# Unmanned ground vehicle for off-road scouting

## Who needs it, and why
Research teams are developing self-driving for rough country. Their first job is to scout ahead of polar supply convoys. They need a four-wheeled, battery-driven vehicle that carries sensors and a small payload.

## Driving
- Payload: 25 kg, in a box of up to 280 x 400 x 300 mm, kept dry
- 48 V supply; two hours of slow driving per charge
- 15 km/h on the level; short slopes of 15 degrees, fully loaded, on firm ground
- 220 N m at the driven wheels together, to break out
- Steers like a car, as the planning software expects; turns round within 8 m
- A struck wheel may put 80 N m on the steering shaft without damage
- Straddles stones 120 mm high

## Stopping
- Emergency stop by button and by radio; no single fault may defeat it
- Stops within 5 m from 15 km/h on dry, firm ground
- Holds on 15 degrees without power

## Size and surroundings
- At most 2.5 m long and 1.3 m wide, wheels straight, for the transport sledge
- At most 210 kg without payload, for the sledge's winch
- -10 to 35 °C, rain, snow, spray and dust

## Sensors it must carry
- Laser scanner: round face of 103 mm, one central 1/4-20 UNC screw, two 4 mm dowels 88.9 mm apart. It must see ahead over the vehicle, down to 15 degrees below level.
- Dome camera: four M5 screws on a 90 mm square. It needs a clear view ahead and to both sides from 0.5 to 0.8 m above the ground.

## Making
- Three a year
- A small metalworking shop; no money for moulds or press tools, and two people to assemble
- US$ 25,000 for parts and labour, without the scanner

---

## What 209 kg asks of the wheels

I start from a budget of 165 kg. The groups come to more: frame and suspension 63, wheels 28, drives 25, battery 21, hull 34 and electronics 13, or 184 kg. With payload that is 209 kg, or 2,050 N.

On 15 degrees the vehicle needs 2,050 x (0.26 + 0.05 for rolling), about 630 N. At a tyre radius of 245 mm that is 154 N m. For rough ground I take three times the static load; for the parts in front, a 500 N push from somebody leaning on them.

## One driven axle

Motors in two wheels would need two controllers and two holding brakes. One motor on a solid rear axle needs one of each, and the cost aim decides for it. With no differential, a wheel on ice cannot take all the drive. The price is that the tyres scrub in turns.

The motor gives 3 kW at 3,000 rpm and 16 N m at its peak. A 5:1 gearhead and sprockets of 13 and 39 teeth make 15:1. That gives 200 rpm, or 18 km/h, with 130 N m rated and an expected 220 N m peak after losses, still to be measured. The motor rides on the swingarm, so suspension travel never changes the chain's slack. A jack screw slides the drive forward by up to 15 mm, which takes up 3 % of chain stretch.

The axle is 30 mm shafting in two 6006 bearings. A rear wheel carries about 550 N. Three times that, 209 mm outboard of the nearest keyseat's inner end, gives about 150 MPa there before stress concentration. Fatigue at that notch is still to be worked out.

## Steering that may be struck

The front wheels carry 950 N. The tyre's middle lies 80 mm from the kingpin, and its 190 mm width raises the effective arm to 104. With grip of 0.7, turning both wheels at standstill takes 69 N m at the kingpins. Through the linkage that is about 52 N m at the column straight ahead, and 59 near lock. A worm gear motor rated at 60 N m isn't shown to cover this, since the grip is a guess; if the measured torque is higher, a stronger motor is needed. The worm holds the angle without a brake.

A worm cannot yield to a blow, so a limiter in its hollow shaft slips at 80 N m. The crank then meets a steel stop at 40 degrees. The angle sensor reads the column itself, so it stays true after a slip. At 80 N m the column's 20 mm foot sees 51 MPa before its keyseat is counted, and the 6 x 6 key there 94 MPa.

## Wheel travel under a low hull

In front, double wishbones leave the middle free for the steering column. The front shocks stroke 34 mm and the rear one 38. Leverage of 2.2 makes that 75 and 85 mm at the wheels. Springs of 40 and 56 N/mm stand about a third into their travel when empty. A taller hull would allow more travel, but would lift everything above it.

## A steel frame and a thin hull

A hull that carried the suspension would need strong points welded into thin aluminium. I separate the jobs. A frame mostly of 25 mm square S355 tube takes the forces, and the hull sits on eight rubber mounts. It can then be 5052 sheet, 2 mm in the tub and 1.5 mm in the lid. The same sheets in steel would weigh almost three times as much and break the mass limit.

The battery lies between the rails, below the hull floor. On the floor it would stand 206 mm higher and take the payload's place. Outside the hull it must be sealed to IP67, and it gets cold. It lifts out through a hatch of 276 x 412 mm whose cover is the payload tray, 316 x 452 mm inside. The payload therefore comes out before the battery.

## Stopping when one part fails

Three discs share one hydraulic circuit. An actuator works the master cylinder through a 100:30 lever: 400 N becomes 1.33 kN, or 66 bar on the 16 mm bore. That clamps about 230 N m a disc. A slower actuator would spend the stopping distance; this one covers its 50 mm in 0.42 s.

A burst hose would empty the circuit, so a spring-applied brake on the motor also sets: 16 x 15 = 240 N m at the axle. It needs no power. Button and radio each open two channels of a safety relay, which cuts the drive through two contactors in series.

## Eyes above the roof and ahead of the nose

Set straight on the roof, the scanner would lose its view about 3 degrees below level, at the roof's front edge. On a closed box and a tilting bracket its view is free down to 18 degrees, where the nose cuts in. The dome camera stands on a boom ahead of the front tyres, its lens about 0.63 m up.

## Made three at a time

A moulded hull would spread its tool over three vehicles a year. Flat facets need only laser cutting, a press brake and welding. Frame members are sawn or bent tube, and brackets are laser-cut. Bearing seats in welded parts are bored after welding, which pulls them out of round. Four small covers are printed in ASA: scanner housing, front box and two vent hoods.

Wheels, dampers, calipers and ball joints are bought from the quad-bike trade.

## Leads, assembly and service

The battery's main leads and the motor's phases are 16 mm2. Front hoses and sensor leads leave each knuckle near its kingpin, where steering moves them least. Roof leads cross along the lid's hinge, where opening mostly twists them.

The swingarm is built complete on the bench and bolted in. Front corners, wheels and boom follow, then tub, battery, electronics deck and lid. The lid opens on gas springs, and the deck leaves the hatch free.

## Check against the brief

- **Payload:** met for size; about 390 mm of height is free. The strapped tray is to be tested with 25 kg. Dryness hangs on the lid's seal, still untested.
- **48 V, two hours:** to be tested. 48 V x 40 Ah allows 960 W on average.
- **15 km/h:** met by gearing, 18; rolling takes 25 of the rated 130 N m.
- **15 degree climb:** 154 N m lies above the rated 130 and below the peak, so short climbs only. Grip of about 0.5 and motor heat are to be tested.
- **220 N m:** not shown. 16 x 15 = 240 N m leaves 220 only if losses stay within 8 %. That must be measured, and a smaller drive sprocket fitted if they don't. At 220 N m the sprocket hub's key bears 14.7 kN on 32 x 3 mm, about 150 MPa.
- **Car-like steering, 8 m turn:** to be tested. The inner wheel turns 38 degrees and the outer 22, more difference than rolling asks. By the outer wheel alone the circle is 7.2 m, but the solid axle pushes wide.
- **80 N m blow:** to be tested. Near lock it puts 2.4 kN into one tie rod, and I estimate 240 MPa in the steering arm.
- **120 mm stones:** not shown. 138 under the chain guard leaves 18 for the tyres' squash, to be measured under full load; should it prove more, the guard must be raised.
- **Single-fault stop:** laid out in two channels; each is to be tested.
- **5 m stop:** to be tested; I work out 3.2 m at grip of 0.6.
- **Holding on 15 degrees:** met on dry, firm ground with the discs clamped too: 130 N m needed, 240 available from the motor's brake. Nose down this brake alone needs grip of 0.6, all I count on for the stop, so the discs must be clamped on any ground; their actuator has a load brake that holds them without power. If power fails while they are open, the stop relay drops and runs the actuator from a capacitor reserve. The stroke takes 24 V x 5 A x 0.42 s = 50 J, and the reserve gives 5 A for a whole second. If only the 24 V fails, the vehicle board drops the relay. Both are to be tested at -10 °C, and the first also before each day's drive, by turning off the master switch with the discs open. With all four wheels held, grip of 0.27 is enough; whether snow gives that much is to be tested.
- **Size:** met, 2.24 x 1.16 m of 2.5 x 1.3.
- **Mass:** met at 184 kg of 210, though 19 over my budget.
- **Weather:** seals to be tested, the lid's squeeze above all. Run time at -10 °C is to be tested, as is the electronics' heat under the shut lid at 35 °C, and the battery must be charged above freezing. Charged colder, its cells can short inside and burn, so its protection circuit refuses charge below 0 °C, and the motor controller is set to send no braking current back at any temperature. Downhill the discs hold the speed instead. No vehicle is released before both safeguards have been checked on it.
- **Scanner and dome camera:** both views ahead met, and the dome's to either side. Both mountings match: dowel holes 88.9 mm apart, M5 holes on a 90 mm square. Antennas hide strips of the scanner's view to the left and behind.
- **Three a year, no tooling:** met; assembly by two people is to be tried.
- **Cost:** not costed; parts and hours must be priced against US$ 25,000 before release. One drive motor, quad-bike parts, stock tube and folded sheet serve it.

Two more weak spots: the boom meets obstacles first, with a force still to be worked out, and each of the master cylinder's two pins carries 1.67 kN at the actuator's cut-off. Held at one end only, a pin would put 1.67 kN x 6 mm = 10 N m on its M6 thread. That makes about 940 MPa in the thread's core, too near a 12.9 screw's yield for a brake. So a cheek on the lever and a forked anchor hold the free ends too, and below the eyes the 8 mm shoulders sit 4 mm deep in the steel. The shoulders then take the bending, 7.6 N m or about 150 MPa. Those pins still need a proof test.

design.py (build123d, millimetres) builds the pieces and their assembly, and ends with product, the parts list, where each made piece names the folder of its shop programs. Its other words: bodies: what moves as one, the first standing still; joins: how the copies of a body hold; joints: a tree, each at 0 in the pose drawn; stops: copies that meet at the end of a range; loops: pins that close a linkage; couples: gears, screws, belts and cables; followers: pushed along until they touch; rolls: how it runs on the floor; springs: their two ends; cables: drawn only; order: each copy with the way it comes from, and how far; show: about six seconds of the product at work; along: threaded on before the wire is fixed; bends: pressed aside as the other moves; yearly: how many are made in a year; spec: the ratings, loads, sizes and flows of such a product; drives: what moves each axis; tools: tool points with their payload; unit: two parts of one bought reducer or screw. Part 1 of 6:

FILE: design.py
"""A four-wheeled unmanned ground vehicle with a faceted hull on the running gear of a small quad.

+x is the vehicle's left and the nose points to -y. Sizes are in chassis coordinates: square to the hull,
with the front axle at y = 0 and z = FRONT_R. The left side is given, and the right is its mirror image.
"""

import math
from collections import defaultdict, namedtuple

from build123d import *


sin = lambda degrees: math.sin(math.radians(degrees))
cos = lambda degrees: math.cos(math.radians(degrees))
tan = lambda degrees: math.tan(math.radians(degrees))
atan = lambda rise, run: math.degrees(math.atan2(rise, run))
X, Y, Z = Vector(1, 0, 0), Vector(0, 1, 0), Vector(0, 0, 1)
LOW = (Align.CENTER, Align.CENTER, Align.MIN)
HIGH = (Align.CENTER, Align.CENTER, Align.MAX)
TRAVEL = 60  # how far a piece is usually brought in
CLEAR = {3: 3.4, 4: 4.5, 5: 5.5, 6: 6.6, 8: 9, 10: 11}  # clearance holes, ISO 273

# ---- Stance
WHEELBASE, FRONT_TRACK, REAR_TRACK = 1270, 970, 770
FRONT_R, REAR_R = 240, 245
PITCH = 3.5  # the laden chassis stands nose up, which is also the kingpins' caster
CHASSIS = Pos(0, 0, FRONT_R) * Rot(-PITCH, 0, 0) * Pos(0, 0, -FRONT_R)
AXLE = (CHASSIS.inverse() * Pos(0, WHEELBASE, REAR_R)).position

# ---- Frame
TUBE, TUBE_WALL, TUBE_CORNER = 25, 2, 3
POST_D, THICK_WALL = 22, 3  # the cage posts, and the tubes that carry the rear shock, have the thick wall
LOW_Z, BAY_Z, MID_Z, TOP_Z = 250, 302, 390, 483.5  # middles of the rails; the lower ones rise to the battery bay
CAGE_X, BAY_X = 45, 160  # rails in the front cage, and beside the battery
RAIL_NOSE, RAIL_RISE, BAY_SPLAY, BAY_END = -150, 170, 345, 792.5
TOP_NOSE, TOP_SPLAY, RAIL_END = -138, 175, 890
RISE_ANGLE, SPLAY_ANGLE, RAIL_BEND_R = 30, 40, 75
CAGE_POSTS, BAY_POSTS = (-118, 134), (530, 780)
MID_X = CAGE_X + POST_D / 2 + TUBE / 2
MID_NOSE, MID_L = -140, 290
SHORT_CROSS_L, LONG_CROSS_L = 2 * CAGE_X - TUBE, 2 * BAY_X - TUBE
SHOCK_CROSS_Y = 862
TAIL_RISE, TAIL_RAIL_L = 20, 450
DRAIN_D, RAIL_DRAIN_AT = 5, 6  # water leaves the upper rails and the vent hoods at their lowest points
OUTRIGGER_Y, OUTRIGGER_L = 52.5, 122
SPACER_L, FORK_PLAY = 36, 0.4  # a coated fork is this much wider than what goes into it, until its bolt draws it shut
BRACKET_T, BRACKET_GAP, BRACKET_W, BRACKET_PIN, BRACKET_HOLE = 3, SPACER_L + FORK_PLAY, 25, 26.5, 10.2
TAB_T, TAB_W, TAB_PIN, SHORT_TAB_PIN = 6, 20, 32, 18  # tabs with one M6 thread
MOUNT_T, MOUNT_W, MOUNT_REACH, MOUNT_H = 4, 34, 38, 20
FRONT_MOUNT_X, BAY_MOUNTS_Y, REAR_MOUNT_AT = 150, (400, 808), 400
PIVOT_PLATE_T = 6
NOSE_PLATE, NOSE_BOLTS = (116, 78, 8), (88, 54)
TRAY_T, TRAY_NOSE, TRAY_L, TRAY_SIDE = 2, 305, 487, 30
BATTERY, BATTERY_Y = (260, 390, 160), 527
STRAP_T, STRAP_W, STRAPS_Y = 1.5, 25, (-30, 163)  # from the battery's middle

# ---- Front suspension
KINGPIN_X, BALL_SPREAD = 405, 70
LOWER_PIVOT = Vector(CAGE_X + TUBE / 2 + BRACKET_PIN, 0, LOW_Z)
UPPER_PIVOT = Vector(MID_X + TUBE / 2 + BRACKET_PIN, 0, MID_Z)
LOWER_BALL, UPPER_BALL = Vector(KINGPIN_X, 0, FRONT_R - BALL_SPREAD), Vector(KINGPIN_X, 0, FRONT_R + BALL_SPREAD)
LOWER_L, UPPER_L = (LOWER_BALL - LOWER_PIVOT).length, (UPPER_BALL - UPPER_PIVOT).length
LOWER_SLEEVES, UPPER_SLEEVES = (-120, 48), (-110, 110)
CAGE_CROSSES = (LOWER_SLEEVES[1], CAGE_POSTS[1])  # both lie behind the line of the steering column
ARM_D, ARM_WALL, ARM_END_Y, COPE_START = 20, 2, 18, 3
SLEEVE_D, SLEEVE_L = 25, 33.6
ARM_BUSH = (16, 18, 12, 24, 1)  # bore, outside, length, flange, its thickness
END_PLATE, END_PLATE_AT, END_PLATE_BEVEL = (60, 25, 15), 45, 30  # its ends are bevelled to clear the rim at full lock
# The lower ball joints carry the corner: their housings are pressed into an eye of the wishbone, up to a flange, and locked by a circlip.
LOWER_END_T, EYE_D, EYE_T, EYE_PRESS, EYE_LEAD_IN = 8, 46, 12, 0.04, 0.5
JOINT_D, JOINT_FLANGE, JOINT_CLIP = 32, (37, 3), (30.3, 1.6, 1.5)  # DIN 471: groove, its width, ring
BALL_R, BALL_SHOULDER, BALL_STUD, BALL_SHANK, STUD_HOLE = 11, 20, 25, 60, 10.1
SADDLE_T, SADDLE_SPAN = 3, (165, 222)
SHOCK_Y, SHOCK_AT, POT_Y, POT_AT, POT_TOP_X = -25, 185, 28, 209, 194  # the potentiometers keep 15 of their stroke in hand at either end
SET_SCREW, SPANNER_HOLE = (5, 10), 6
RING_AT, RING_H, RING_D, RING_THREAD, SEAT_AT, SEAT_PILOT = 48, 10, 64, 42, 35, 5
# Wire, outside, active coils, free length: 40 and 56 N/mm. They carry the empty vehicle as drawn, a third into its travel; 25 kg of load lowers it by 9.
SPRINGS = {"front": (8, 60, 7.5, 230), "rear": (9, 62, 8, 263)}
PIN_D, PIN_L, PIN_HOLE = 8, 12, 8.1  # ISO 7379 shoulder screw, M6

# ---- Knuckles, hubs and brakes
WEB_X, WEB_T, LUG_T = 425, 8, 10
HUB_X, HUB_L, HUB_FLANGE, PILOT_D = FRONT_TRACK / 2 - 48, 80, (32, 46), 50
INNER_BEARING, OUTER_BEARING, AXLE_BEARING = (17, 40, 12), (15, 35, 11), (30, 55, 13)  # 6203, 6202, 6006
PRESS, SLIP = 0.02, 0.02  # by which a seat is smaller than its bearing, or larger where the bearing floats
# The stub axle is pressed into a boss that is welded on both sides of the web, and a nut draws it onto its shoulder with 90 N m.
KNUCKLE_BOSS_D, KNUCKLE_BOSS_L, KNUCKLE_BOSS_END, STUB_SEAT, STUB_PRESS = 36, 20, HUB_X - 1, 20, 0.04
STUB_LAND, COLLAR_D, COLLAR_L, STUB_THREAD_L = 25, 22, 11, 20  # the two seals run on the land and on the collar; the wheel's nut is drawn to 60 N m
STUB_FILLET = 0.6  # as large as the corner of the 6203 allows
INNER_SEAT, OUTER_SEAT, SEAL_W = 8, 60, 7  # where the bearings begin, from the hub's inner end
STUD_PCD, FLANGE_D = 110, 134  # ATV wheel pattern 4 x 110, M10
DISC_D, DISC_T, DISC_PCD, DISC_AT = 160, 4, 66, 9
COUNT_R, COUNT_HOLES = 48, 12  # the holes that the speed sensor counts
CALIPER_EAR, CALIPER_FACE = (55, 43), 15  # its screws from the disc's axis; its face from the disc's middle

# ---- Wheels: one-piece tubeless ATV rims of 8 and 9 inches, bought with their tyres
Rim = namedtuple("Rim", "t bead_r lip_r bead_z well_z")
FRONT_RIM, REAR_RIM = Rim(2, 101.2, 116, 82, 29), Rim(4, 113.9, 128, 107, -55)
BEAD_W, BEAD_TAPER, WELL_W, WELL_DEPTH, RIM_BEND_R = 16, 5, 30, 14, 3
FRONT_OFFSET, REAR_OFFSET = HUB_X + HUB_FLANGE[1] - FRONT_TRACK / 2, 56  # from the tyre's middle to the hub's face
FRONT_WEB, REAR_WEB, REAR_WEB_D, NUT_SEAT_D = 3, 8, 136, 26  # under the nuts
SPOKE_PAIRS, SPOKE_SPREAD, SPOKE_W, SPOKE_HUB_D, SPOKE_H = 8, 15, 5, 76, (13, 24)  # their height at the hub and at the rim
LIP_PADS = 8
VALVE_HOLE = 11.5  # for a TR412 valve
FRONT_TYRE_W, REAR_TYRE_W, TREAD = 190, 236, 11

# ---- Steering
RAKE, STEER_RANGE = 20, 40  # at the lock stops the wheels stand at 38 and 22 degrees; the controller ends its travel 1 degree short of them
COLUMN = Pos(0, 46, MID_Z) * Rot(-RAKE, 0, 0)
COLUMN_BEARING, COLUMN_BEARING_AT = (20, 42, 12), 6  # 6004; it goes in from below
COLUMN_PLATE_T, CUP_D, CUP_SPIGOT, CUP_TOP, CUP_HOLE = 5, 54, 50, 22, 36
CUP_FLANGE, CUP_PCD = (80, 8), 67  # the cup is finished on the lathe, and screwed onto the coated frame with its bearing in it
CLIP_GROOVE, CLIP_T, CRANK_KEYWAY = (44.5, 1.85), 1.75, (6, 12.8)  # DIN 472, DIN 6885
# Two horns of the crank meet the flanks of a nose that is welded between the mid rails. Flanks and horns lie on radii of the column.
STOP_T, STOP_HALF_ANGLE, STOP_TIP, STOP_EDGES, HORN_R, CRANK_EYE_D = 6, 24, 28, (56, 96), 52, 48
CRANK_BALL, CRANK_FOOT, CRANK_T, CRANK_HUB_D, CRANK_HUB_FOOT, SHIM_T = (20, 78), -30, 8, 34, -42, 2
TOWER, TOWER_CORNER, TOWER_TOP, TOWER_PLATE_T, COLLAR_T = 100, 4, 175, 6, 2
TOWER_FOOT = (TOP_Z + TUBE / 2 - MID_Z) / cos(RAKE)
GEAR_FOOT, GEAR_H = TOWER_TOP + TOWER_PLATE_T, 70
GEAR_BOLTS = [(x, y) for x in (-38, 38) for y in (-38, 12)]
COLUMN_D, COLUMN_TIP, COLUMN_TOP, WORM_HUB_D = 25, -65, GEAR_FOOT + GEAR_H - 1, 40
COLUMN_BUSH, BOSS_D, BOSS_L = (25, 28, 21.5, 35, 1.5), 38, 24
COLUMN_KEYS = [(COLUMN_BEARING[0], -18, (6, 6, 40), 3.5), (COLUMN_D, GEAR_FOOT + GEAR_H / 2, (8, 7, 40), 4)]  # seat, place, DIN 6885 key, depth
MAGNET, HOLDER, HOLDER_SPIGOT = (6, 3), (14, 12), (8, 8)  # aluminium keeps the sensor's magnet 9 away from the steel
CRANK_PIN = (COLUMN * Pos(*CRANK_BALL, CRANK_FOOT - BALL_SHOULDER)).position
TIE_BALL = Vector(KINGPIN_X - 30, CRANK_PIN.Y, LOWER_BALL.Z + 2 * BALL_SHOULDER + LUG_T)
TIE_D, TIE_END, TIE_ENGAGED, TIE_THREAD = 12, 45, 18, 36
TIE_ROD_L = (TIE_BALL - CRANK_PIN).length - 2 * (TIE_END - TIE_ENGAGED)

# ---- Swingarm and drive
SWING_PIVOT = Vector(0, 818, 300)
SWING_L = (AXLE - SWING_PIVOT).length
SWING = Pos(SWING_PIVOT) * Rot(atan(AXLE.Z - SWING_PIVOT.Z, AXLE.Y - SWING_PIVOT.Y), 0, 0)
SWING_X, SWING_TUBE, SWING_WALL, SWING_CORNER = 150, 30, 3, 4
SWING_BUSH, PIVOT_TUBE_D, PIVOT_TUBE_BORE = (25, 28, 21.5, 35, 1.5), 35, 27
PIVOT_SPAN, PIVOT_STUD_L, PIVOT_SLEEVE_BORE = 2 * BAY_X + TUBE, 400, 15
PIVOT_SLEEVE_D, PIVOT_SLEEVE_L = SWING_BUSH[0] - 0.05, PIVOT_SPAN - FORK_PLAY  # ground, to run in the bushes
PIVOT_TUBE_L = PIVOT_SLEEVE_L - 2 * SWING_BUSH[4] - 0.6
CARRIER_D, CARRIER_BORE, CARRIER_END, CARRIER_SEAT = 65, 50, 171, 146
WAIST_D, WAIST_ENDS, WAIST_RAMP = 56, (12, 126), 12  # between the towing eye and the arms the carrier is turned down to a wall of 3
AXLE_CLIP_GROOVE, AXLE_CLIP_T, AXLE_FLOAT = (58, 2.15), 2, 2  # DIN 472; the left bearing is held between shoulder and circlip, and the right one floats
SWING_CROSS_AT, SWING_CROSS_L = 395, 2 * SWING_X - SWING_TUBE
SWING_TUBE_ENDS = (11, SWING_L - 28)  # sawn here, then coped
REAR_POT_X, REAR_POT_AT, REAR_POT_TAIL = 157, 260, 350
AXLE_D, AXLE_SEAT, AXLE_END = 30, 443, 474
AXLE_RING_D, AXLE_RING_L, AXLE_WASHER_T = 38, 14, 6  # the end nuts clamp hubs, sleeves and bearings with 100 N m
HUB_BOSS_L, HUB_PLATE_T, HUB_PILOT_L, HUB_WINDOWS = 50, 10, 4, (92, 25)
DISC_FLANGE_D, SPROCKET_FLANGE_D, SPROCKET_PCD = 80, 98, 76
DRIVE_BOSS_X = CARRIER_SEAT + AXLE_BEARING[2] + AXLE_RING_L
DRIVE_FACE = DRIVE_BOSS_X + HUB_PLATE_T + 1  # sprocket and disc lie on this
WHEEL_FACE = REAR_TRACK / 2 + REAR_OFFSET
WHEEL_BOSS_X = WHEEL_FACE + HUB_PILOT_L - HUB_BOSS_L
CALIPER_BRACKET_T = 6
AXLE_SLEEVE_D, AXLE_SLEEVE_L = 35, WHEEL_BOSS_X - DRIVE_BOSS_X - HUB_BOSS_L
AXLE_KEY, AXLE_KEY_DEPTH, AXLE_KEYWAY = (8, 7, 40), 4, (8, 18.3)  # DIN 6885
AXLE_KEYS_X = [side * (x + HUB_BOSS_L / 2 - 2) for side in (-1, 1) for x in (DRIVE_BOSS_X, WHEEL_BOSS_X)]
CHAIN_PITCH, ROLLER_D, LINKS, TEETH, SPROCKET_T = 12.7, 8.51, 76, (13, 39), 6  # ISO 606 08B-1
FLANK = 15  # the arc of a tooth's flank
PITCH_R = [CHAIN_PITCH / 2 / sin(180 / n) for n in TEETH]
CHAIN_SPAN = 313.1  # between the sprockets, for these links
CHAIN_X = DRIVE_FACE + SPROCKET_T / 2
MOTOR_W = 38
MOTOR_AT = SWING_L - math.sqrt(CHAIN_SPAN**2 - MOTOR_W**2)
MOTOR_PLATE_T, MOTOR_BOLTS, MOTOR_SCREWS, MOTOR_PILOT = 8, (52, 215), 100, 80
LET_OFF, TAKE_UP = 3, 15  # the drive slides back to close the chain, and forward to take up 3 % of stretch
MOTOR_PLATE_ENDS = (MOTOR_BOLTS[0] - LET_OFF - 13, MOTOR_BOLTS[1] + TAKE_UP + 14)
JACK_T, JACK_AT, JACK_H, JACK_L = 8, MOTOR_PLATE_ENDS[1] + LET_OFF + 5, 15, 40  # an M8 screw in a lug on the arm pushes the plate forward
CRUSH_TUBE = (16, 2.5)  # they line the holes for the motor plate's bolts
MOTOR_FACE = SWING_X - SWING_TUBE / 2 - MOTOR_PLATE_T
GEARHEAD_L, MOTOR_L, HOLDING_L, GEAR_RATIO = 86, 122, 48, 5
COVER_T, COVER_W, COVER_SPAN, COVER_EDGES = 1.5, 41, (70, 490), (62, 95)  # over the chain
COVER_X, COVER_TABS, COVER_SCREW_Z = SWING_X + SWING_TUBE / 2 - SWING_CORNER, (82, 330), SWING_TUBE / 2 + TAB_PIN
GUARD_T, GUARD_W, GUARD_LINE = 3, 40, ((140, -50), (490, -106))
HITCH_T, HITCH_AT, HITCH_HOLE = 8, 75, 25  # the towing eye behind the axle

# ---- Lid: its inner faces
LID_T = 1.5
NOSE_X, NOSE_Y, SEAM_Z, NOSE_Z = 211, -165, 720, 795
SIDE_X, BOW_Y, SHOULDER_Z = 498, 255, 910
FOOT_X, ROOF_X, ROOF_Z, ROOF_END = 400, 225, 1070, 1484
TAIL_Y, SEAM_END = 1612, 1448
BONNET_RISE = atan(SHOULDER_Z - NOSE_Z, BOW_Y - NOSE_Y)
ROOF_Y = NOSE_Y + (ROOF_Z - NOSE_Z) / tan(BONNET_RISE)
SILL_W, RIB_T, RIB_DEPTH, RIBS_Y = 42, 2, 32, (420, 870, 1400)
BREATHER_AT, BUTTON_AT = 142, (892, 998)
STOP_AT = (0, 990)  # the stop button on the tail

# ---- Tub: its inner faces
TUB_T = 2
TUB_NOSE_X, TUB_NOSE_Y, TUB_X, TUB_BOW_Y = 199, -144.5, 492.5, 262
TUB_TOP, NOSE_FOOT, CHINE_Z = 724, 505, 510  # the cheeks rise from the nose to the floor, and clear the tyres by 14 at full lock and bump
FLOOR_Z = TOP_Z + TUBE / 2 + MOUNT_T + MOUNT_H  # underside
KINK_Y = RAIL_END - (FLOOR_Z - TOP_Z) * tan(TAIL_RISE / 2)
TAIL = Pos(0, KINK_Y, FLOOR_Z) * Rot(TAIL_RISE, 0, 0)  # the underside where it rises aft
TUB_END = KINK_Y + (TUB_TOP - FLOOR_Z - TUB_T / cos(TAIL_RISE)) / tan(TAIL_RISE)
SKIRT_X, SKIRT_Z, SKIRT_Y, GUSSETS_Y = 325, 400, (288, 700), (305, 685)
RIM_W, SEAL_STRIP = 30, (14, 10)
SILL_Z = TUB_TOP + TUB_T + 0.7 * SEAL_STRIP[1]  # the lid's sill squeezes the foam by 30 %
LATCH_X, LATCH_Z, LATCH_PAD = 154, 711, (25, 20, 56)
HINGE, HINGE_X, LUG_R = Vector(0, 1453, 704), 330, 11
STAY_X, STAY_H, STAY_T, STAY_LID_Y, STAY_TUB_AT, STAY_SCREWS = 440, 75, 10, 1325, 235, (-26, 26)
STAY_DOUBLER, STAY_DOUBLER_X = (84, 140, 5), 446
BEAM, FLOOR_BEAM_L, BOW_BEAM_L = (30, 15), 960, 560  # across the floor, beside each pair of mounts
HATCH, HATCH_Y, HATCH_RIM, HATCH_FRAME_T, GASKET_T = (276, 412), 531, 18, 5, 2  # the battery lifts out through it
PAYLOAD_TRAY, STRAP_SLOT = (320, 456, 40, 2), (30, 6, 25)  # the hatch's cover is the tray in which the load is strapped
GASKET_SEAT = 0.85 * GASKET_T  # a gasket as its screws squeeze it
VENT, VENT_HOLE, VENT_SCREWS, FILTER_T = (130, 36), 112, 105, 8  # for a 120 fan
VENTS = [TAIL * Pos(0, 478, 0), Pos(262, 305, FLOOR_Z)]
GROMMETS, GROMMET_HOLE = [(45, 235), (-45, 235), (-120, 815), (-55, 815), (10, 815)], 40
BUNG_HOLE, BUNG_T = 32, 5  # a slit rubber bung, 1 larger than its hole, seals each grommet and grips its cables
BUNGS = {  # diameter and place of each cable
    "Left bung": [(4, 8, 4), (4, 5, -7), (5, -7, 5), (5, -5, -6)],
    "Right bung": [(4, -9, -1), (4, -3, -9), (5, 7, -3), (5, -1, 8)],
    "Battery bung": [(9, -8, 0), (9, 8, 0), (4, 0, 10), (7, 0, -10)],
    "Rear bung": [(5, 7, 5), (4, -7, 5), (4, 5, -7), (4, -5, -7)],
    "Phase bung": [(9, -7, -4), (9, 0, 8), (9, 7, -4)],
    "Roof bung": [(5, 0, 7), (5, -7, 0), (5, 7, 0), (5, 0, -7)],
    "Front bung": [(5, 4, 0), (5, -4, 0)],
}
SWITCH_AT, RESET_AT = (850, 665), (760, 665)  # master switch and reset button in the right wall, out of the wheels' way
CHEEK_SCREW, SIDE_SCREW, NOSE_SCREW = (394, 780), (1160, 744), (176, 592)  # along the panel and up: they close the holes by which lid and tub are held for welding

# ---- Harness
CLIP_BAND, CLIP_W, CLIP_EAR, CLIP_SIZES = 1.4, 12, 8, {"floor": 18, "lid": 15}  # nylon P-clips for M5
WALL_CLIPS_Y, WALL_CLIP_Z, FLOOR_CLIPS = (280, 385, 610, 790), 548, [(165, 222), (370, 210)]
STICK_CLIP_D, STICK_PAD, STICK_CLIPS = 12, 20, {"floor": [(-100, 285), (90, 285)], "roof": [(60, 1320), (60, 1060)]}
TAIL_CLIP, LID_CLIPS = (315, 470), [(-230, 800), (-200, 1000)]  # either side of the run along the hinge
TIE_BAND, TIE_W = 1.3, 4.8
TIED = {  # where the leads lie on each tube, and their diameter
    "Wishbone tie": [(12.3, 2.4, 5), (11.8, -2.2, 4)],
    "Swingarm tie": [(17.5, -6, 5), (17, -10.6, 4)],
    "Frame tie": [(15, 15, 5)],
}
WISHBONE_TIES, SWINGARM_TIES, RAIL_TIES, NOSE_TIES, TAIL_TIES = (165, 75), (300, 190, 80), (735, 590, 450), (-70, 90), (230, 60)

# ---- In the tub
DECK, DECK_AT, DECK_FEET = (660, 380, 5), 205, (490, 280)  # it stands on the tail's slope, and leaves the hatch free
DECK_TOP = TAIL * Pos(0, DECK_AT, TUB_T + MOUNT_H + DECK[2])
MODULES = {  # length, width, height, fins, sockets, place on the deck
    "Motor controller": (190, 110, 56, 9, 9, (-20, -125)),
    "Computer": (200, 150, 62, 12, 9, (205, 45)),
    "24 V converter": (100, 70, 36, 6, 2, (-255, 45)),
    "12 V converter": (100, 70, 36, 6, 2, (-150, 135)),
    "Bridge driver": (90, 70, 36, 5, 5, (25, -20)),
    "Contactor": (80, 50, 66, 0, 3, (-265, -82)),
    "Safety relay": (130, 44, 50, 0, 10, (152, 154)),
    "Stop relay": (100, 44, 44, 0, 6, (-110, -30)),
    "Brake reserve": (110, 34, 40, 0, 2, (-110, 13)),
    "Branch fuses": (80, 40, 34, 0, 4, (-265, -30)),
    "Outlet fuses": (110, 40, 34, 0, 6, (-105, 55)),
    "Charge socket": (50, 40, 40, 0, 1, (-283, 108)),
    "Main fuse": (70, 28, 32, 0, 2, (-195, -175)),
    "Stop receiver": (60, 46, 24, 0, 3, (25, 140)),
    "Inertial unit": (44, 40, 22, 0, 1, (25, 65)),
}
ON_DECK = [*MODULES.items(), ("Contactor", (*MODULES["Contactor"][:-1], (-183, -134)))]  # there are two contactors, in series
BOARD, BOARD_HOLES, BOARD_AT, BOARD_LIFT = (130, 90, 1.6), (120, 80), (160, -110), 10
DECK_WINDOWS = [(MODULES["Computer"][-1], (170, 120)), (BOARD_AT, (104, 70)), ((275, -82), (70, 70)), ((-52, 135), (56, 70))]  # they let the fan's air through
BOARD_ROWS, BOARD_PITCH, BOARD_USB = 37, 12.5, (-25, 2.4, 8)  # its plugs stand along both long edges; the controller's USB socket looks toward -x
BRAKE = Pos(-240, 155, FLOOR_Z + TUB_T)  # under the lever's pivot
BRAKE_BASE, BRAKE_BASE_T, BRAKE_POST_D, LEVER_T = ((-130, -35), (70, 225)), 6, 22, 10
BRAKE_BOLTS = [(-115, -20), (55, -20), (-50, 210), (55, 210)]
BRAKE_SPIGOT, BRAKE_POSTS = 16, (15, 27)  # under the lever's hub; under the actuator and the master cylinder
MASTER_SCREW_L, MASTER_SEAT = 25, 4  # the master cylinder's pins are held at both ends: their shoulder, and how deep it sits below the eye
FORK_Z, FORK_T, MASTER_ANCHOR_T = BRAKE_POSTS[1] + PIN_L + 0.5, 8, 20  # what holds their upper ends
LEVER_ARMS, BRAKE_STROKE, ACTUATOR_L, MASTER_L = (100, 30), 50, 180, 160
LEVER_SWING = math.degrees(math.asin(BRAKE_STROKE / 2 / LEVER_ARMS[0]))
ACTUATOR_PIN = Vector(-LEVER_ARMS[0] * cos(LEVER_SWING), LEVER_ARMS[0] * sin(LEVER_SWING))
MASTER_PIN = ACTUATOR_PIN * (-LEVER_ARMS[1] / LEVER_ARMS[0])

# ---- Front unit
BOOM, BOOM_Z, BOOM_Y, MAST_LEAN, MAST_L = (40, 60, 2, 4), 262, -484, 7, 282
BOOM_FLANGE_T, BOOM_CABLE_HOLE = 8, 22
CABLE_BUSH = (19, BOOM_CABLE_HOLE, 13, 25, 1.5)
BOOM_L = RAIL_NOSE - NOSE_PLATE[2] - BOOM_FLANGE_T - BOOM_Y
MAST = Pos(0, BOOM_Y, BOOM_Z) * Rot(MAST_LEAN, 0, 0)
DOME_PLATE, DOME_SCREWS, DOME_RING, DOME_D = (180, 3), 90, (162, 150, 10, 46), 124
FRONT_BOX, FRONT_BOX_AT, FRONT_BOX_WALL, FRONT_BOX_CORNER = (154, 204, 57), 112, 4, 10
BOX_FLOOR_T, BOX_RIM = 5, 14  # both outdoor boxes are screwed down on a gasket
FRONT_MODULE, FRONT_MODULE_DROP = (90, 70, 34, 0, 2), 45

# ---- On the roof
BASE, BASE_T, BASE_Y, BASE_FEET, BASE_LIP = (310, 180, 55), 2, 1232, (240, 110), 2
BASE_Z = ROOF_Z + LID_T + MOUNT_H
BASE_H = BOX_FLOOR_T + GASKET_SEAT + BASE[2]
BASE_TOP = BASE_Z + BASE_H
DOUBLER = (380, 220, 2)
ROOF_MODULE, ROOF_MODULE_AT, ROOF_GROMMET = (110, 70, 30, 0, 3), (0, 38), (0, -45)
YOKE_T, YOKE_FOOT, TILT_Y, TILT_H, CRADLE_W, CRADLE_H = 3, 100, -38, 44, 56, 22
YOKE_W, YOKE_WINDOW = CRADLE_W + FORK_PLAY + 2 * YOKE_T, [(24, 17), (8, 33)]
HEAD, HEAD_Y, HEAD_WALL, HEAD_PLATE_T = (122, 140, 72), 1168, 3, 3
HEAD_Z = BASE_TOP + TILT_H + CRADLE_H + HEAD_PLATE_T
HEAD_SCREWS, TILT_SPACER, TILT_SPACER_L = (106, 124), (14, 2.5), CRADLE_W - 2 * YOKE_T - FORK_PLAY
SCANNER_D, SCANNER_H, SCANNER_PINS, SCANNER_THREAD = 103, 72, 88.9, 6.35  # face of the usual 16-beam scanner: 1/4-20 UNC and two dowels
SCANNER_PIN_HOLE, SCANNER_PIN_SLOT, SCANNER_PIN_DEPTH = 4.2, 5.4, 4.4  # a round hole locates the scanner, and a slot in line with it sets its heading
SCANNER_SCREW_HOLE = 7  # the screw only clamps
CAMERA, CAMERA_Z, CAMERA_SCREWS = (124, 26, 36), 38, 45
WHIP_AT, STALK_AT, DUCK_AT, ROOF_GLANDS = (112, 42), (88, -66), (128, -48), [(-120, -55), (-70, -50), (120, -5)]
GLAND_THREAD = 20  # split glands: their holes and nuts pass the RJ45, USB and SMA plugs
RECEIVER, RECEIVER_Y, RECEIVER_HOLE = (70, 40, 50), 958, 12.5
WHIP_L, STALK_L = 560, 198

# ---- Bought units
CYLINDERS = {  # barrel: diameter, start, end; rod: diameter, stroke; between the eyes when extended
    "front": (36, 24, 228, 12, 34, 318),
    "rear": (36, 24, 254, 12, 38, 348),
    "pot": (18, 22, 207, 6, 75, 305),
    "stay": (18, 20, 262, 8, 200, 485),
    "actuator": (28, 16, 156, 14, BRAKE_STROKE, ACTUATOR_L + BRAKE_STROKE),
    "master": (26, 16, 118, 8, 20, MASTER_L),
}
DAMPER_EYE_CHAMFER = 2  # the preload ring's thread passes over the eye
BUMP_STOP = (30, 24)  # a rubber cone on each damper's rod, which the last 8 of the stroke squeeze
DAMPER_THREAD, STUD_L, SENSOR_L, SOCKET_H, BUTTON_DEPTH = (35, 85), 35, 36, 12, 34
FAN_T, FAN_GUARD_T = 25, 1.5
ANGLE_SCREWS, WORM_MOTOR_END = [(29, 0), (-29, 0)], 215


# ======================================================================== Sketches and features that many pieces share

def frame(origin, z=Z, x=None):
    """A place from its origin, its z axis and, roughly, its x axis."""
    z = Vector(z).normalized()
    x = Vector(x) if x is not None else X if abs(z.X) < 0.9 else Y
    return Location(Plane(Vector(origin), x - z * x.dot(z), z))


def point(place, *offset):
    return (place * Pos(*offset)).position if offset else place.position


def grid(across, along):
    return [(x * across / 2, y * along / 2) for x in (-1, 1) for y in (-1, 1)]


def ring_of(diameter, count, start=0):
    return [(diameter / 2 * cos(start + k * 360 / count), diameter / 2 * sin(start + k * 360 / count)) for k in range(count)]


def both_sides(points):
    """An outline that is symmetric about x = 0, from its half at +x."""
    return [*points, *[(-p[0], *p[1:]) for p in reversed(points) if p[0]]]


def outline(points, radius=0):
    """A face from its corners; a third number is that corner's own radius."""
    corners = [Vector(p[0], p[1]) for p in points]
    ends = []
    for k, here in enumerate(corners):
        r = points[k][2] if len(points[k]) > 2 else radius
        back, on = (corners[k - 1] - here).normalized(), (corners[(k + 1) % len(corners)] - here).normalized()
        half = back.get_angle(on) / 2
        ends.append([here + back * (r / tan(half)), here + (back + on).normalized() * (r / sin(half) - r), here + on * (r / tan(half))] if r else [here])
    edges = []
    for k, corner in enumerate(ends):
        if (corner[0] - ends[k - 1][-1]).length > 1e-6:
            edges.append(Edge.make_line(ends[k - 1][-1], corner[0]))
        if len(corner) > 1:
            edges.append(Edge.make_three_point_arc(*corner))
    face = Face(Wire(edges))
    return face if face.normal_at().Z > 0 else -face


def beside(points, distance):
    """An open line of points, moved to its left."""
    line = [Vector(p[0], p[1]) for p in points]
    lefts = [Z.cross((b - a).normalized()) for a, b in zip(line, line[1:])]
    moved = [p + (a + b) * (distance / (1 + a.dot(b))) for p, a, b in zip(line, [lefts[0], *lefts], [*lefts, lefts[-1]])]
    return [(p.X, p.Y) for p in moved]


def strip(points, t, radius):
    """The section of bent sheet: the metal lies to the left of the points, and radius is the inner one."""
    line = [Vector(*p) for p in points]
    turns = [0, *[math.copysign(1, (b - a).cross(c - b).Z) for a, b, c in zip(line, line[1:], line[2:])], 0]
    right = [(*p, {0: 0, 1: radius + t, -1: radius}[turn]) for p, turn in zip(points, turns)]
    left = [(*p, {0: 0, 1: radius, -1: radius + t}[turn]) for p, turn in zip(beside(points, t), turns)]
    return outline(right + left[::-1])


def chamfered(points):
    """A half section (r, z); a third number chamfers that corner."""
    out = []
    for k, p in enumerate(points):
        here = Vector(p[0], p[1])
        for other in (points[k - 1], points[(k + 1) % len(points)]) if len(p) > 2 else ():
            out.append(here + (Vector(other[0], other[1]) - here).normalized() * p[2])
        out += [here] * (len(p) == 2)
    return outline([(p.X, p.Y) for p in out])


def holes(points, d):
    with Locations(*points):
        Circle(d / 2, mode=Mode.SUBTRACT)


def drill(places, d, depth=12):
    """Holes along z of each place, depth to either side of it."""
    with Locations(*places):
        Cylinder(d / 2, 2 * depth, mode=Mode.SUBTRACT)


def revolved(section):
    with BuildPart() as part:
        with BuildSketch(Plane.XZ):
            add(chamfered(section))
        revolve(axis=Axis.Z)
    return part.part


def sleeve(bore, outside, length, edge=0.5):
    return revolved([(bore / 2, 0, edge), (outside / 2, 0, edge), (outside / 2, length, edge), (bore / 2, length, edge)])


def plate(corners, t, radius=0, drilled=()):
    """A flat piece, as thick above z = 0 as below; drilled: (points, diameter) for each size of hole."""
    with BuildPart() as part:
        with BuildSketch():
            add(outline(corners, radius))
            for points, d in drilled:
                holes(points, d)
        extrude(amount=t / 2, both=True)
    return part.part


def rectangle(across, along):
    return both_sides([(across / 2, -along / 2), (across / 2, along / 2)])


def tube_section(w, h=None, wall=TUBE_WALL, corner=TUBE_CORNER):
    """Round tube of diameter w, or rectangular tube w x h."""
    with BuildSketch(mode=Mode.PRIVATE) as section:
        RectangleRounded(w, h, corner) if h else Circle(w / 2)
        RectangleRounded(w - 2 * wall, h - 2 * wall, corner - wall, mode=Mode.SUBTRACT) if h else Circle(w / 2 - wall, mode=Mode.SUBTRACT)
    return section.sketch


def sawn(section, start, end, mitres=(0, 0)):
    """A length of stock along z; a mitre moves the cut along z by its tangent times x."""
    with BuildPart() as part:
        with BuildSketch(Plane.XY.offset(start - 60)):
            add(section)
        extrude(amount=end - start + 120)
        for z, mitre, keep in ((start, mitres[0], Keep.TOP), (end, mitres[1], Keep.BOTTOM)):
            split(bisect_by=Plane((0, 0, z), z_dir=(-sin(mitre), 0, cos(mitre))), keep=keep)
    return part.part


def square_tube(length, mitres=(0, 0), wall=TUBE_WALL):
    return sawn(tube_section(TUBE, TUBE, wall, wall + 1), 0, length, mitres)


def folded(facets, t):
    """A hull panel. Each facet is an inner face that shares one edge with the next; that edge is bent to a radius of t."""
    facets = [[Vector(*p) for p in facet] for facet in facets]
    normals = []
    for facet in facets:
        normal = Face(Wire.make_polygon(facet)).normal_at()
        normals.append(normal * math.copysign(1, normal.dot(facet[0] - Vector(0, BASE_Y / 2, NOSE_Z))))
    bends = []
    for k in range(len(facets) - 1):
        shared = [p for p in facets[k] if any((p - q).length < 1e-6 for q in facets[k + 1])]
        along, angle = (shared[1] - shared[0]).normalized(), normals[k].get_angle(normals[k + 1])
        convex = min((p - shared[0]).dot(normals[k]) for p in facets[k + 1]) < -1
        setback = (t if convex else 2 * t) * tan(angle / 2)
        ends = []
        for corner, inward in zip(shared, (along, -along)):  # both facets stop short of the edge, and equally wide
            cuts = []
            for facet in facets[k:k + 2]:
                i = min(range(len(facet)), key=lambda i: (facet[i] - corner).length)
                step = max((-1, 1), key=lambda s: (facet[(i + s) % len(facet)] - corner).cross(along).length)
                edge = (facet[(i + step) % len(facet)] - corner).normalized()
                cuts.append((facet, i, step, edge, corner + edge * (setback / edge.cross(along).length)))
            narrow = max((cut[4] - corner).dot(inward) for cut in cuts)
            for facet, i, step, edge, cut in cuts:
                short = narrow - (cut - corner).dot(inward)
                facet[i] = cut + inward * short
                ends.append(facet[i])
                if short > 0.3:
                    facet.insert(i + (step > 0), cut + edge * 4)
        root = Face(Wire.make_polygon([ends[0], ends[2], ends[2] + normals[k] * t, ends[0] + normals[k] * t]))
        bends.append((root, Axis(ends[0] + normals[k] * (-t if convex else 2 * t), normals[k].cross(normals[k + 1])), angle))
    with BuildPart() as panel:
        for facet, normal in zip(facets, normals):
            extrude(Face(Wire.make_polygon(facet)), t, normal)
        for root, axis, angle in bends:
            revolve(root, axis, angle)
    return panel.part


def channel(width, length, height, t):
    """A U of sheet along y, with its underside on z = 0."""
    with BuildPart() as part:
        with BuildSketch(Plane.XZ):
            add(strip([(-width / 2, height), (-width / 2, 0), (width / 2, 0), (width / 2, height)], t, t))
        extrude(amount=length / 2, both=True)
    return part.part


def pan(width, length, height, t):
    """A folded box with its underside on z = 0; its flanges meet at their inner edges, above square corner reliefs."""
    with BuildPart() as part:
        for turn, across, along in ((0, width, length), (90, length, width)):
            with Locations(Rot(0, 0, turn)):
                add(channel(across, along - 4 * t, height, t))
                with Locations(*[(side * (across - t) / 2, 0, 3 * t) for side in (1, -1)]):
                    Box(t, along - 2 * t - 0.4, height - 3 * t, align=LOW)
    return part.part


def keyseat(diameter, z, key, depth):
    """Cuts a DIN 6885 seat into a shaft along z, on its +x side."""
    seat = Plane((diameter / 2 - depth, 0, z), Z, X) * outline(rectangle(key[2], key[0]), key[0] / 2)
    extrude(seat, 2 * depth, X, mode=Mode.SUBTRACT)


def keyway(width, top):
    """Cuts a keyway through a hub along z, on its +x side."""
    Box(top, width, 400, align=(Align.MIN, Align.CENTER, Align.CENTER), mode=Mode.SUBTRACT)


def threaded_end(d, tip, shoulder, relief=4):
    """The half section of a thread, from its tip to the relief groove at its shoulder."""
    way, root = math.copysign(1, shoulder - tip), d / 2 - 1.5
    return [(0, tip), (d / 2, tip, 1.5), (d / 2, shoulder - way * relief), (root, shoulder - way * relief), (root, shoulder)]


# ======================================================================== Frame

SPLAY = Vector(BAY_X - CAGE_X, (BAY_X - CAGE_X) / tan(SPLAY_ANGLE), 0)
RISE = Vector(0, (BAY_Z - LOW_Z) / tan(RISE_ANGLE), BAY_Z - LOW_Z)


def rail_path(side=0):
    """The corners of a rail's middle line, from its nose: a top rail, or the lower rail of that side."""
    if not side:
        return [Vector(), Y * (TOP_SPLAY - TOP_NOSE), Y * (TOP_SPLAY - TOP_NOSE) + SPLAY, Vector(SPLAY.X, RAIL_END - TOP_NOSE)]
    rise, splay = Y * (RAIL_RISE - RAIL_NOSE), Vector(0, BAY_SPLAY - RAIL_NOSE, RISE.Z)
    return [Vector(side * p.X, p.Y, p.Z) for p in (Vector(), rise, rise + RISE, splay, splay + SPLAY, Vector(SPLAY.X, BAY_END - RAIL_NOSE, RISE.Z))]


def bent_rail(corners):
    edges, start = [], corners[0]
    for before, here, after in zip(corners, corners[1:], corners[2:]):
        back, on = (before - here).normalized(), (after - here).normalized()
        half = back.get_angle(on) / 2
        arc = [here + back * (RAIL_BEND_R / tan(half)), here + (back + on).normalized() * (RAIL_BEND_R / sin(half) - RAIL_BEND_R), here + on * (RAIL_BEND_R / tan(half))]
        edges += [Edge.make_line(start, arc[0]), Edge.make_three_point_arc(*arc)]
        start = arc[2]
    with BuildPart() as rail:
        with BuildSketch(Plane.XZ):
            add(tube_section(TUBE, TUBE))
        sweep(path=Wire([*edges, Edge.make_line(start, corners[-1])]))
    return rail.part


def make_top_rail():
    return bent_rail(rail_path())


def make_left_lower_rail():
    return bent_rail(rail_path(1))


def make_right_lower_rail():
    return bent_rail(rail_path(-1))


def make_cage_post():
    return sawn(tube_section(POST_D, wall=THICK_WALL), 0, TOP_Z - LOW_Z - TUBE)


def make_bay_post():
    return square_tube(TOP_Z - BAY_Z - TUBE)


def make_mid_rail():
    return square_tube(MID_L)


def make_short_cross_tube():
    return square_tube(SHORT_CROSS_L)


def make_long_cross_tube():
    return square_tube(LONG_CROSS_L)


def make_shock_beam():
    return square_tube(LONG_CROSS_L, wall=THICK_WALL)


def make_tail_rail():
    """x points up."""
    with BuildPart() as rail:
        add(square_tube(TAIL_RAIL_L, (TAIL_RISE, 0)))
        drill([frame((-TUBE / 2, 0, RAIL_DRAIN_AT), X)], DRAIN_D, 2 * TUBE_WALL)
    return rail.part


def make_outrigger():
    return square_tube(OUTRIGGER_L)


def make_pivot_bracket():
    """The fork of a wishbone sleeve or a damper's eye; its bolt runs along x."""
    with BuildPart() as bracket:
        add(channel(BRACKET_GAP + 2 * BRACKET_T, BRACKET_W, BRACKET_PIN + BRACKET_W / 2, BRACKET_T))
        with BuildSketch(Plane.YZ):
            add(outline(both_sides([(BRACKET_W / 2, 0), (BRACKET_W / 2, BRACKET_PIN + BRACKET_W / 2, 10)])))
            holes([(0, BRACKET_PIN)], BRACKET_HOLE)
        extrude(amount=BRACKET_GAP, both=True, mode=Mode.INTERSECT)
    return bracket.part


def screw_tab(pin):
    return plate([(-pin, -TAB_W / 2), (TAB_W / 2, -TAB_W / 2, 8), (TAB_W / 2, TAB_W / 2, 8), (-pin, TAB_W / 2)], TAB_T, drilled=[([(0, 0)], 6)])


def make_screw_tab():
    return screw_tab(TAB_PIN)


def make_short_tab():
    return screw_tab(SHORT_TAB_PIN)


def make_mount_tab():
    root = -MOUNT_REACH - TUBE / 2 + 5
    return plate([(root, -MOUNT_W / 2), (MOUNT_W / 2, -MOUNT_W / 2, 14), (MOUNT_W / 2, MOUNT_W / 2, 14), (root, MOUNT_W / 2)], MOUNT_T, drilled=[([(0, 0)], CLEAR[8])])


def make_pivot_plate():
    foot, top = BAY_Z - 7 - SWING_PIVOT.Z, TOP_Z + 7 - SWING_PIVOT.Z
    return plate([(-62, foot), (-30, foot, 10), (-14, -22, 14), (24, -22, 20), (38, 30, 20), (-5, top), (-62, top)], PIVOT_PLATE_T, 5, [([(0, 0)], 14.5), ([(-22, 95)], 30)])


def make_nose_plate():
    return plate(rectangle(*NOSE_PLATE[:2]), NOSE_PLATE[2], 8, [(grid(*NOSE_BOLTS), 8), ([(0, 0)], BOOM_CABLE_HOLE)])


def make_battery_tray():
    with BuildPart() as tray:
        with Locations((0, TRAY_NOSE + TRAY_L / 2 - BATTERY_Y)):
            add(channel(BATTERY[0] + 5 * TRAY_T, TRAY_L, TRAY_SIDE, TRAY_T))
        with BuildSketch():
            with GridLocations(0, 160, 1, 2):
                RectangleRounded(200, 136, 20)  # lightens and drains
        extrude(amount=TRAY_T, mode=Mode.SUBTRACT)
    return tray.part


# ======================================================================== Front suspension

def wishbone_leg(length, sleeve_y):
    """The length of a wishbone's tube, from the sleeve's axis to the end plate, and its angle to the arm."""
    run, rise = length - END_PLATE_AT - END_PLATE[2], abs(sleeve_y) - ARM_END_Y
    return math.hypot(run, rise), atan(rise, run)


def wishbone_tube(length, angle):
    """Both ends lean by the angle: a cope on the sleeve, and a mitre on the end plate."""
    with BuildPart() as tube:
        add(sawn(tube_section(ARM_D, wall=ARM_WALL), COPE_START, length, (angle, angle)))
        drill([frame((0, 0, 0), (cos(angle), 0, sin(angle)))], SLEEVE_D, 40)
    return tube.part


def make_lower_front_tube():
    return wishbone_tube(*wishbone_leg(LOWER_L, LOWER_SLEEVES[0]))

def make_lower_rear_tube():
    return wishbone_tube(*wishbone_leg(LOWER_L, LOWER_SLEEVES[1]))


def make_upper_tube():
    return wishbone_tube(*wishbone_leg(UPPER_L, UPPER_SLEEVES[1]))


def make_wishbone_sleeve():
    return sleeve(ARM_BUSH[1], SLEEVE_D, SLEEVE_L)


def make_pivot_spacer():
    """Its bolt is drawn to 40 N m, which puts 200 MPa on its ends."""
    return sleeve(BRACKET_HOLE, ARM_BUSH[0] - 0.05, SPACER_L, 0.2)


def make_end_plate():
    length, width, t = END_PLATE
    with BuildPart() as end_plate:
        with BuildSketch(Plane.XZ):
            add(outline(both_sides([(length / 2, -t / 2), (length / 2 - t * tan(END_PLATE_BEVEL), t / 2)])))
        extrude(amount=width / 2, both=True)
        drill([(0, 0)], 14)  # M14 x 1.5, for the upper ball joint, which sets the camber
    return end_plate.part


def make_lower_end_plate():
    return plate(rectangle(*END_PLATE[:2]), LOWER_END_T)


def ball_eye(seat):
    """About the ball's middle; its root lies toward -x."""
    r, root = EYE_D / 2, LOWER_END_T - END_PLATE_AT - END_PLATE[2]
    return plate([(root, -r), (r, -r, r), (r, r, r), (root, r)], EYE_T, drilled=[([(0, 0)], seat)])


def make_ball_eye():
    with BuildPart() as part:
        add(ball_eye(JOINT_D - EYE_PRESS))
        chamfer(part.edges().filter_by(GeomType.CIRCLE).group_by(SortBy.RADIUS)[0].sort_by(Axis.Z)[0], EYE_LEAD_IN)
    return part.part


def make_saddle():
    front = lambda u: LOWER_SLEEVES[0] + u * tan(wishbone_leg(LOWER_L, LOWER_SLEEVES[0])[1]) - 4
    rear = POT_Y + PIN_L / 2 + TAB_T + 5
    return plate([(SADDLE_SPAN[0], front(SADDLE_SPAN[0])), (SADDLE_SPAN[1], front(SADDLE_SPAN[1])), (SADDLE_SPAN[1], rear), (SADDLE_SPAN[0], rear)], SADDLE_T, 3)


def make_preload_ring():
    with BuildPart() as ring:
        add(sleeve(RING_THREAD, RING_D, RING_H, 1))  # M42 x 1.5
        with Locations((0, 0, RING_H / 2)), PolarLocations(RING_D / 2, 4, 45):
            Cylinder(SPANNER_HOLE / 2, 10, rotation=(0, 90, 0), mode=Mode.SUBTRACT)  # for a pin spanner
        drill([frame((RING_D / 2, 0, RING_H / 2), X)], SET_SCREW[0], 14)
    return ring.part


def arm_frame(pivot, ball):
    """x runs along the wishbone, y along its pivots."""
    return frame(pivot, (ball - pivot).cross(Y), ball - pivot)


LOWER_ARM, UPPER_ARM = arm_frame(LOWER_PIVOT, LOWER_BALL), arm_frame(UPPER_PIVOT, UPPER_BALL)
SADDLE_TOP = ARM_D / 2 + SADDLE_T
SHOCK_EYES = {
    "front": (Vector(LOWER_PIVOT.X, SHOCK_Y, TOP_Z), point(LOWER_ARM, SHOCK_AT, SHOCK_Y, SADDLE_TOP + BRACKET_PIN)),
    "rear": (Vector(0, SHOCK_CROSS_Y + TUBE / 2 + BRACKET_PIN, TOP_Z), point(SWING, 0, SWING_CROSS_AT, TUBE / 2 + BRACKET_PIN)),
}
SHOCK_L = {end: (low - top).length for end, (top, low) in SHOCK_EYES.items()}
SPRING_L = {end: length - RING_AT - RING_H - SEAT_AT for end, length in SHOCK_L.items()}


def coil_spring(end):
    wire, outside = SPRINGS[end][:2]
    return sawn(tube_section(outside, wall=wire), 0, SPRING_L[end])


def make_front_spring():
    return coil_spring("front")


def make_rear_spring():
    return coil_spring("rear")


LUG_Z = BALL_SPREAD - BALL_SHOULDER - LUG_T / 2  # the lugs' middles, above and below the stub axle


def caliper_fork(root):
    """The side of a plate that reaches round the caliper to its two screws, toward +x."""
    x, y = CALIPER_EAR
    return [(root, -y - 11, 4), (x + 11, -y - 11, 9), (x + 11, -y + 10, 8), (46, -24, 6), (46, 24, 6), (x + 11, y - 10, 8), (x + 11, y + 11, 9), (root, y + 11, 4)]


CALIPER_SCREWS = [(CALIPER_EAR[0], side * CALIPER_EAR[1]) for side in (1, -1)]


def make_knuckle_web():
    """x points forward and y down. Its lower edge runs back as far as the sensor's ear, and backs the steering arm."""
    rear = [(-COUNT_R - 11, CALIPER_EAR[1] + 11, 4), (-COUNT_R - 11, -30, 8)]
    return plate(caliper_fork(-35)[:-1] + rear, WEB_T, drilled=[([(0, 0)], KNUCKLE_BOSS_D + 0.2), (CALIPER_SCREWS, CLEAR[8]), ([(-COUNT_R, 0)], 8)])


def make_knuckle_boss():
    return sleeve(STUB_SEAT, KNUCKLE_BOSS_D, KNUCKLE_BOSS_L, 0.7)


def make_upper_lug():
    web = WEB_X - KINGPIN_X
    return plate([(web, -24), (web, 24), (-15, 14, 12), (-15, -14, 12)], LUG_T, drilled=[([(0, 0)], STUD_HOLE)])


def make_steering_arm():
    """The knuckle's lower lug, which runs on rearward to the tie rod."""
    web, x, y = WEB_X - KINGPIN_X, TIE_BALL.X - KINGPIN_X, TIE_BALL.Y
    corners = [(web, -24), (web, 70, 20), (x + 25, y - 21, 12), (x + 4, y + 20, 11), (x - 24, y + 4, 11), (-7, 54, 25), (-15, -14, 12)]
    return plate(corners, LUG_T, drilled=[([(0, 0), (x, y)], STUD_HOLE)])


STUB_SHOULDER, STUB_NUT_AT = KNUCKLE_BOSS_END - HUB_X, KNUCKLE_BOSS_END - KNUCKLE_BOSS_L - HUB_X
WHEEL_NUT_AT = OUTER_SEAT + OUTER_BEARING[2] + COLLAR_L


def make_stub_axle():
    """z = 0 is the hub's inner end. Both seats end 1 short of their nuts."""
    seat, land, inner, outer = (STUB_SEAT + STUB_PRESS) / 2, STUB_LAND / 2, INNER_BEARING[0] / 2, OUTER_BEARING[0] / 2
    with BuildPart() as axle:
        add(revolved([*threaded_end(14, STUB_NUT_AT - STUB_THREAD_L, STUB_NUT_AT + 1), (seat, STUB_NUT_AT + 1, 0.5), (seat, STUB_SHOULDER), (land, STUB_SHOULDER), (land, INNER_SEAT, 1), (inner, INNER_SEAT),
                      (inner, OUTER_SEAT - 2, 0.5), (outer, OUTER_SEAT - 2), (outer, WHEEL_NUT_AT - 1), *threaded_end(14, WHEEL_NUT_AT + STUB_THREAD_L, WHEEL_NUT_AT - 1)[::-1]]))
        for z in (STUB_SHOULDER, INNER_SEAT):
            fillet(axle.edges().filter_by(GeomType.CIRCLE).filter_by_position(Axis.Z, z, z).sort_by(SortBy.RADIUS)[0], STUB_FILLET)
    return axle.part


def make_bearing_spacer():
    return sleeve(INNER_BEARING[0] + 0.2, COLLAR_D, OUTER_SEAT - INNER_SEAT - INNER_BEARING[2], 0.3)


def make_seal_collar():
    return sleeve(OUTER_BEARING[0] + 0.1, COLLAR_D, COLLAR_L, 0.4)


def make_front_hub():
    pilot, seat, waist = PILOT_D / 2, DISC_AT + DISC_T, 15
    inner, outer, shoulder = (INNER_BEARING[1] - PRESS) / 2, (OUTER_BEARING[1] - PRESS) / 2, INNER_SEAT + INNER_BEARING[2]
    with BuildPart() as hub:
        add(revolved([(inner, 0, 1), (pilot, 0, 1), (pilot, seat), (40, seat, 1), (40, HUB_FLANGE[0]), (FLANGE_D / 2, HUB_FLANGE[0], 1), (FLANGE_D / 2, HUB_FLANGE[1], 1),
                      (pilot, HUB_FLANGE[1]), (pilot, HUB_L, 1), (outer, HUB_L, 0.5), (outer, OUTER_SEAT), (waist, OUTER_SEAT), (waist, shoulder), (inner, shoulder)]))
        drill([(x, y, sum(HUB_FLANGE) / 2) for x, y in ring_of(STUD_PCD, 4, 45)], 10)
        drill([(x, y, seat) for x, y in ring_of(DISC_PCD, 4, 45)], 6, 14)
    return hub.part


def make_brake_disc():
    with BuildPart() as disc:
        with BuildSketch():
            Circle(DISC_D / 2)
            holes([(0, 0)], PILOT_D + 0.3)
            holes(ring_of(DISC_PCD, 4, 45), CLEAR[6])
            holes(ring_of(2 * COUNT_R, COUNT_HOLES), 9)
            holes(ring_of(DISC_D - 22, COUNT_HOLES, 180 / COUNT_HOLES), 6.5)
        extrude(amount=DISC_T / 2, both=True)
    return disc.part


# ======================================================================== Steering

CUP_SCREWS = ring_of(CUP_PCD, 4, 45)


def make_column_plate():
    return plate(rectangle(2 * MID_X - TUBE, CUP_FLANGE[0]), COLUMN_PLATE_T, drilled=[([(0, 0)], CUP_SPIGOT + 0.4), (CUP_SCREWS, CLEAR[6])])


def make_lock_stop():
    """About the column's axis."""
    flank = lambda ahead: (ahead * tan(STOP_HALF_ANGLE), -ahead)
    rail, (rear, front) = MID_X - TUBE / 2, STOP_EDGES
    return plate(both_sides([(rail, -front), (rail, -rear), (*flank(rear), 2), (*flank(STOP_TIP), 3)]), STOP_T)


def make_bearing_cup():
    face, bore, shoulder, clip = COLUMN_PLATE_T / 2, (COLUMN_BEARING[1] - PRESS) / 2, COLUMN_BEARING_AT + COLUMN_BEARING[2], COLUMN_BEARING_AT - CLIP_GROOVE[1]
    rim, back = CUP_FLANGE[0] / 2, face + CUP_FLANGE[1]
    with BuildPart() as cup:
        add(revolved([(bore, -face, 1), (CUP_SPIGOT / 2, -face, 0.5), (CUP_SPIGOT / 2, face), (rim, face, 0.5), (rim, back, 0.5), (CUP_D / 2, back), (CUP_D / 2, CUP_TOP, 0.5), (CUP_HOLE / 2, CUP_TOP), (CUP_HOLE / 2, shoulder),
                      (bore, shoulder), (bore, COLUMN_BEARING_AT), (CLIP_GROOVE[0] / 2, COLUMN_BEARING_AT), (CLIP_GROOVE[0] / 2, clip), (bore, clip)]))
        drill([(x, y, face) for x, y in CUP_SCREWS], 6)
    return cup.part


def make_tower():
    return sawn(tube_section(TOWER, TOWER, corner=TOWER_CORNER), TOWER_FOOT, TOWER_TOP, (RAKE, 0))


def make_tower_plate():
    return plate(rectangle(TOWER, TOWER), TOWER_PLATE_T, 4, [([(0, 0)], BOSS_D + 0.2), (GEAR_BOLTS, 6)])


def make_bush_boss():
    return sleeve(COLUMN_BUSH[1], BOSS_D, BOSS_L)
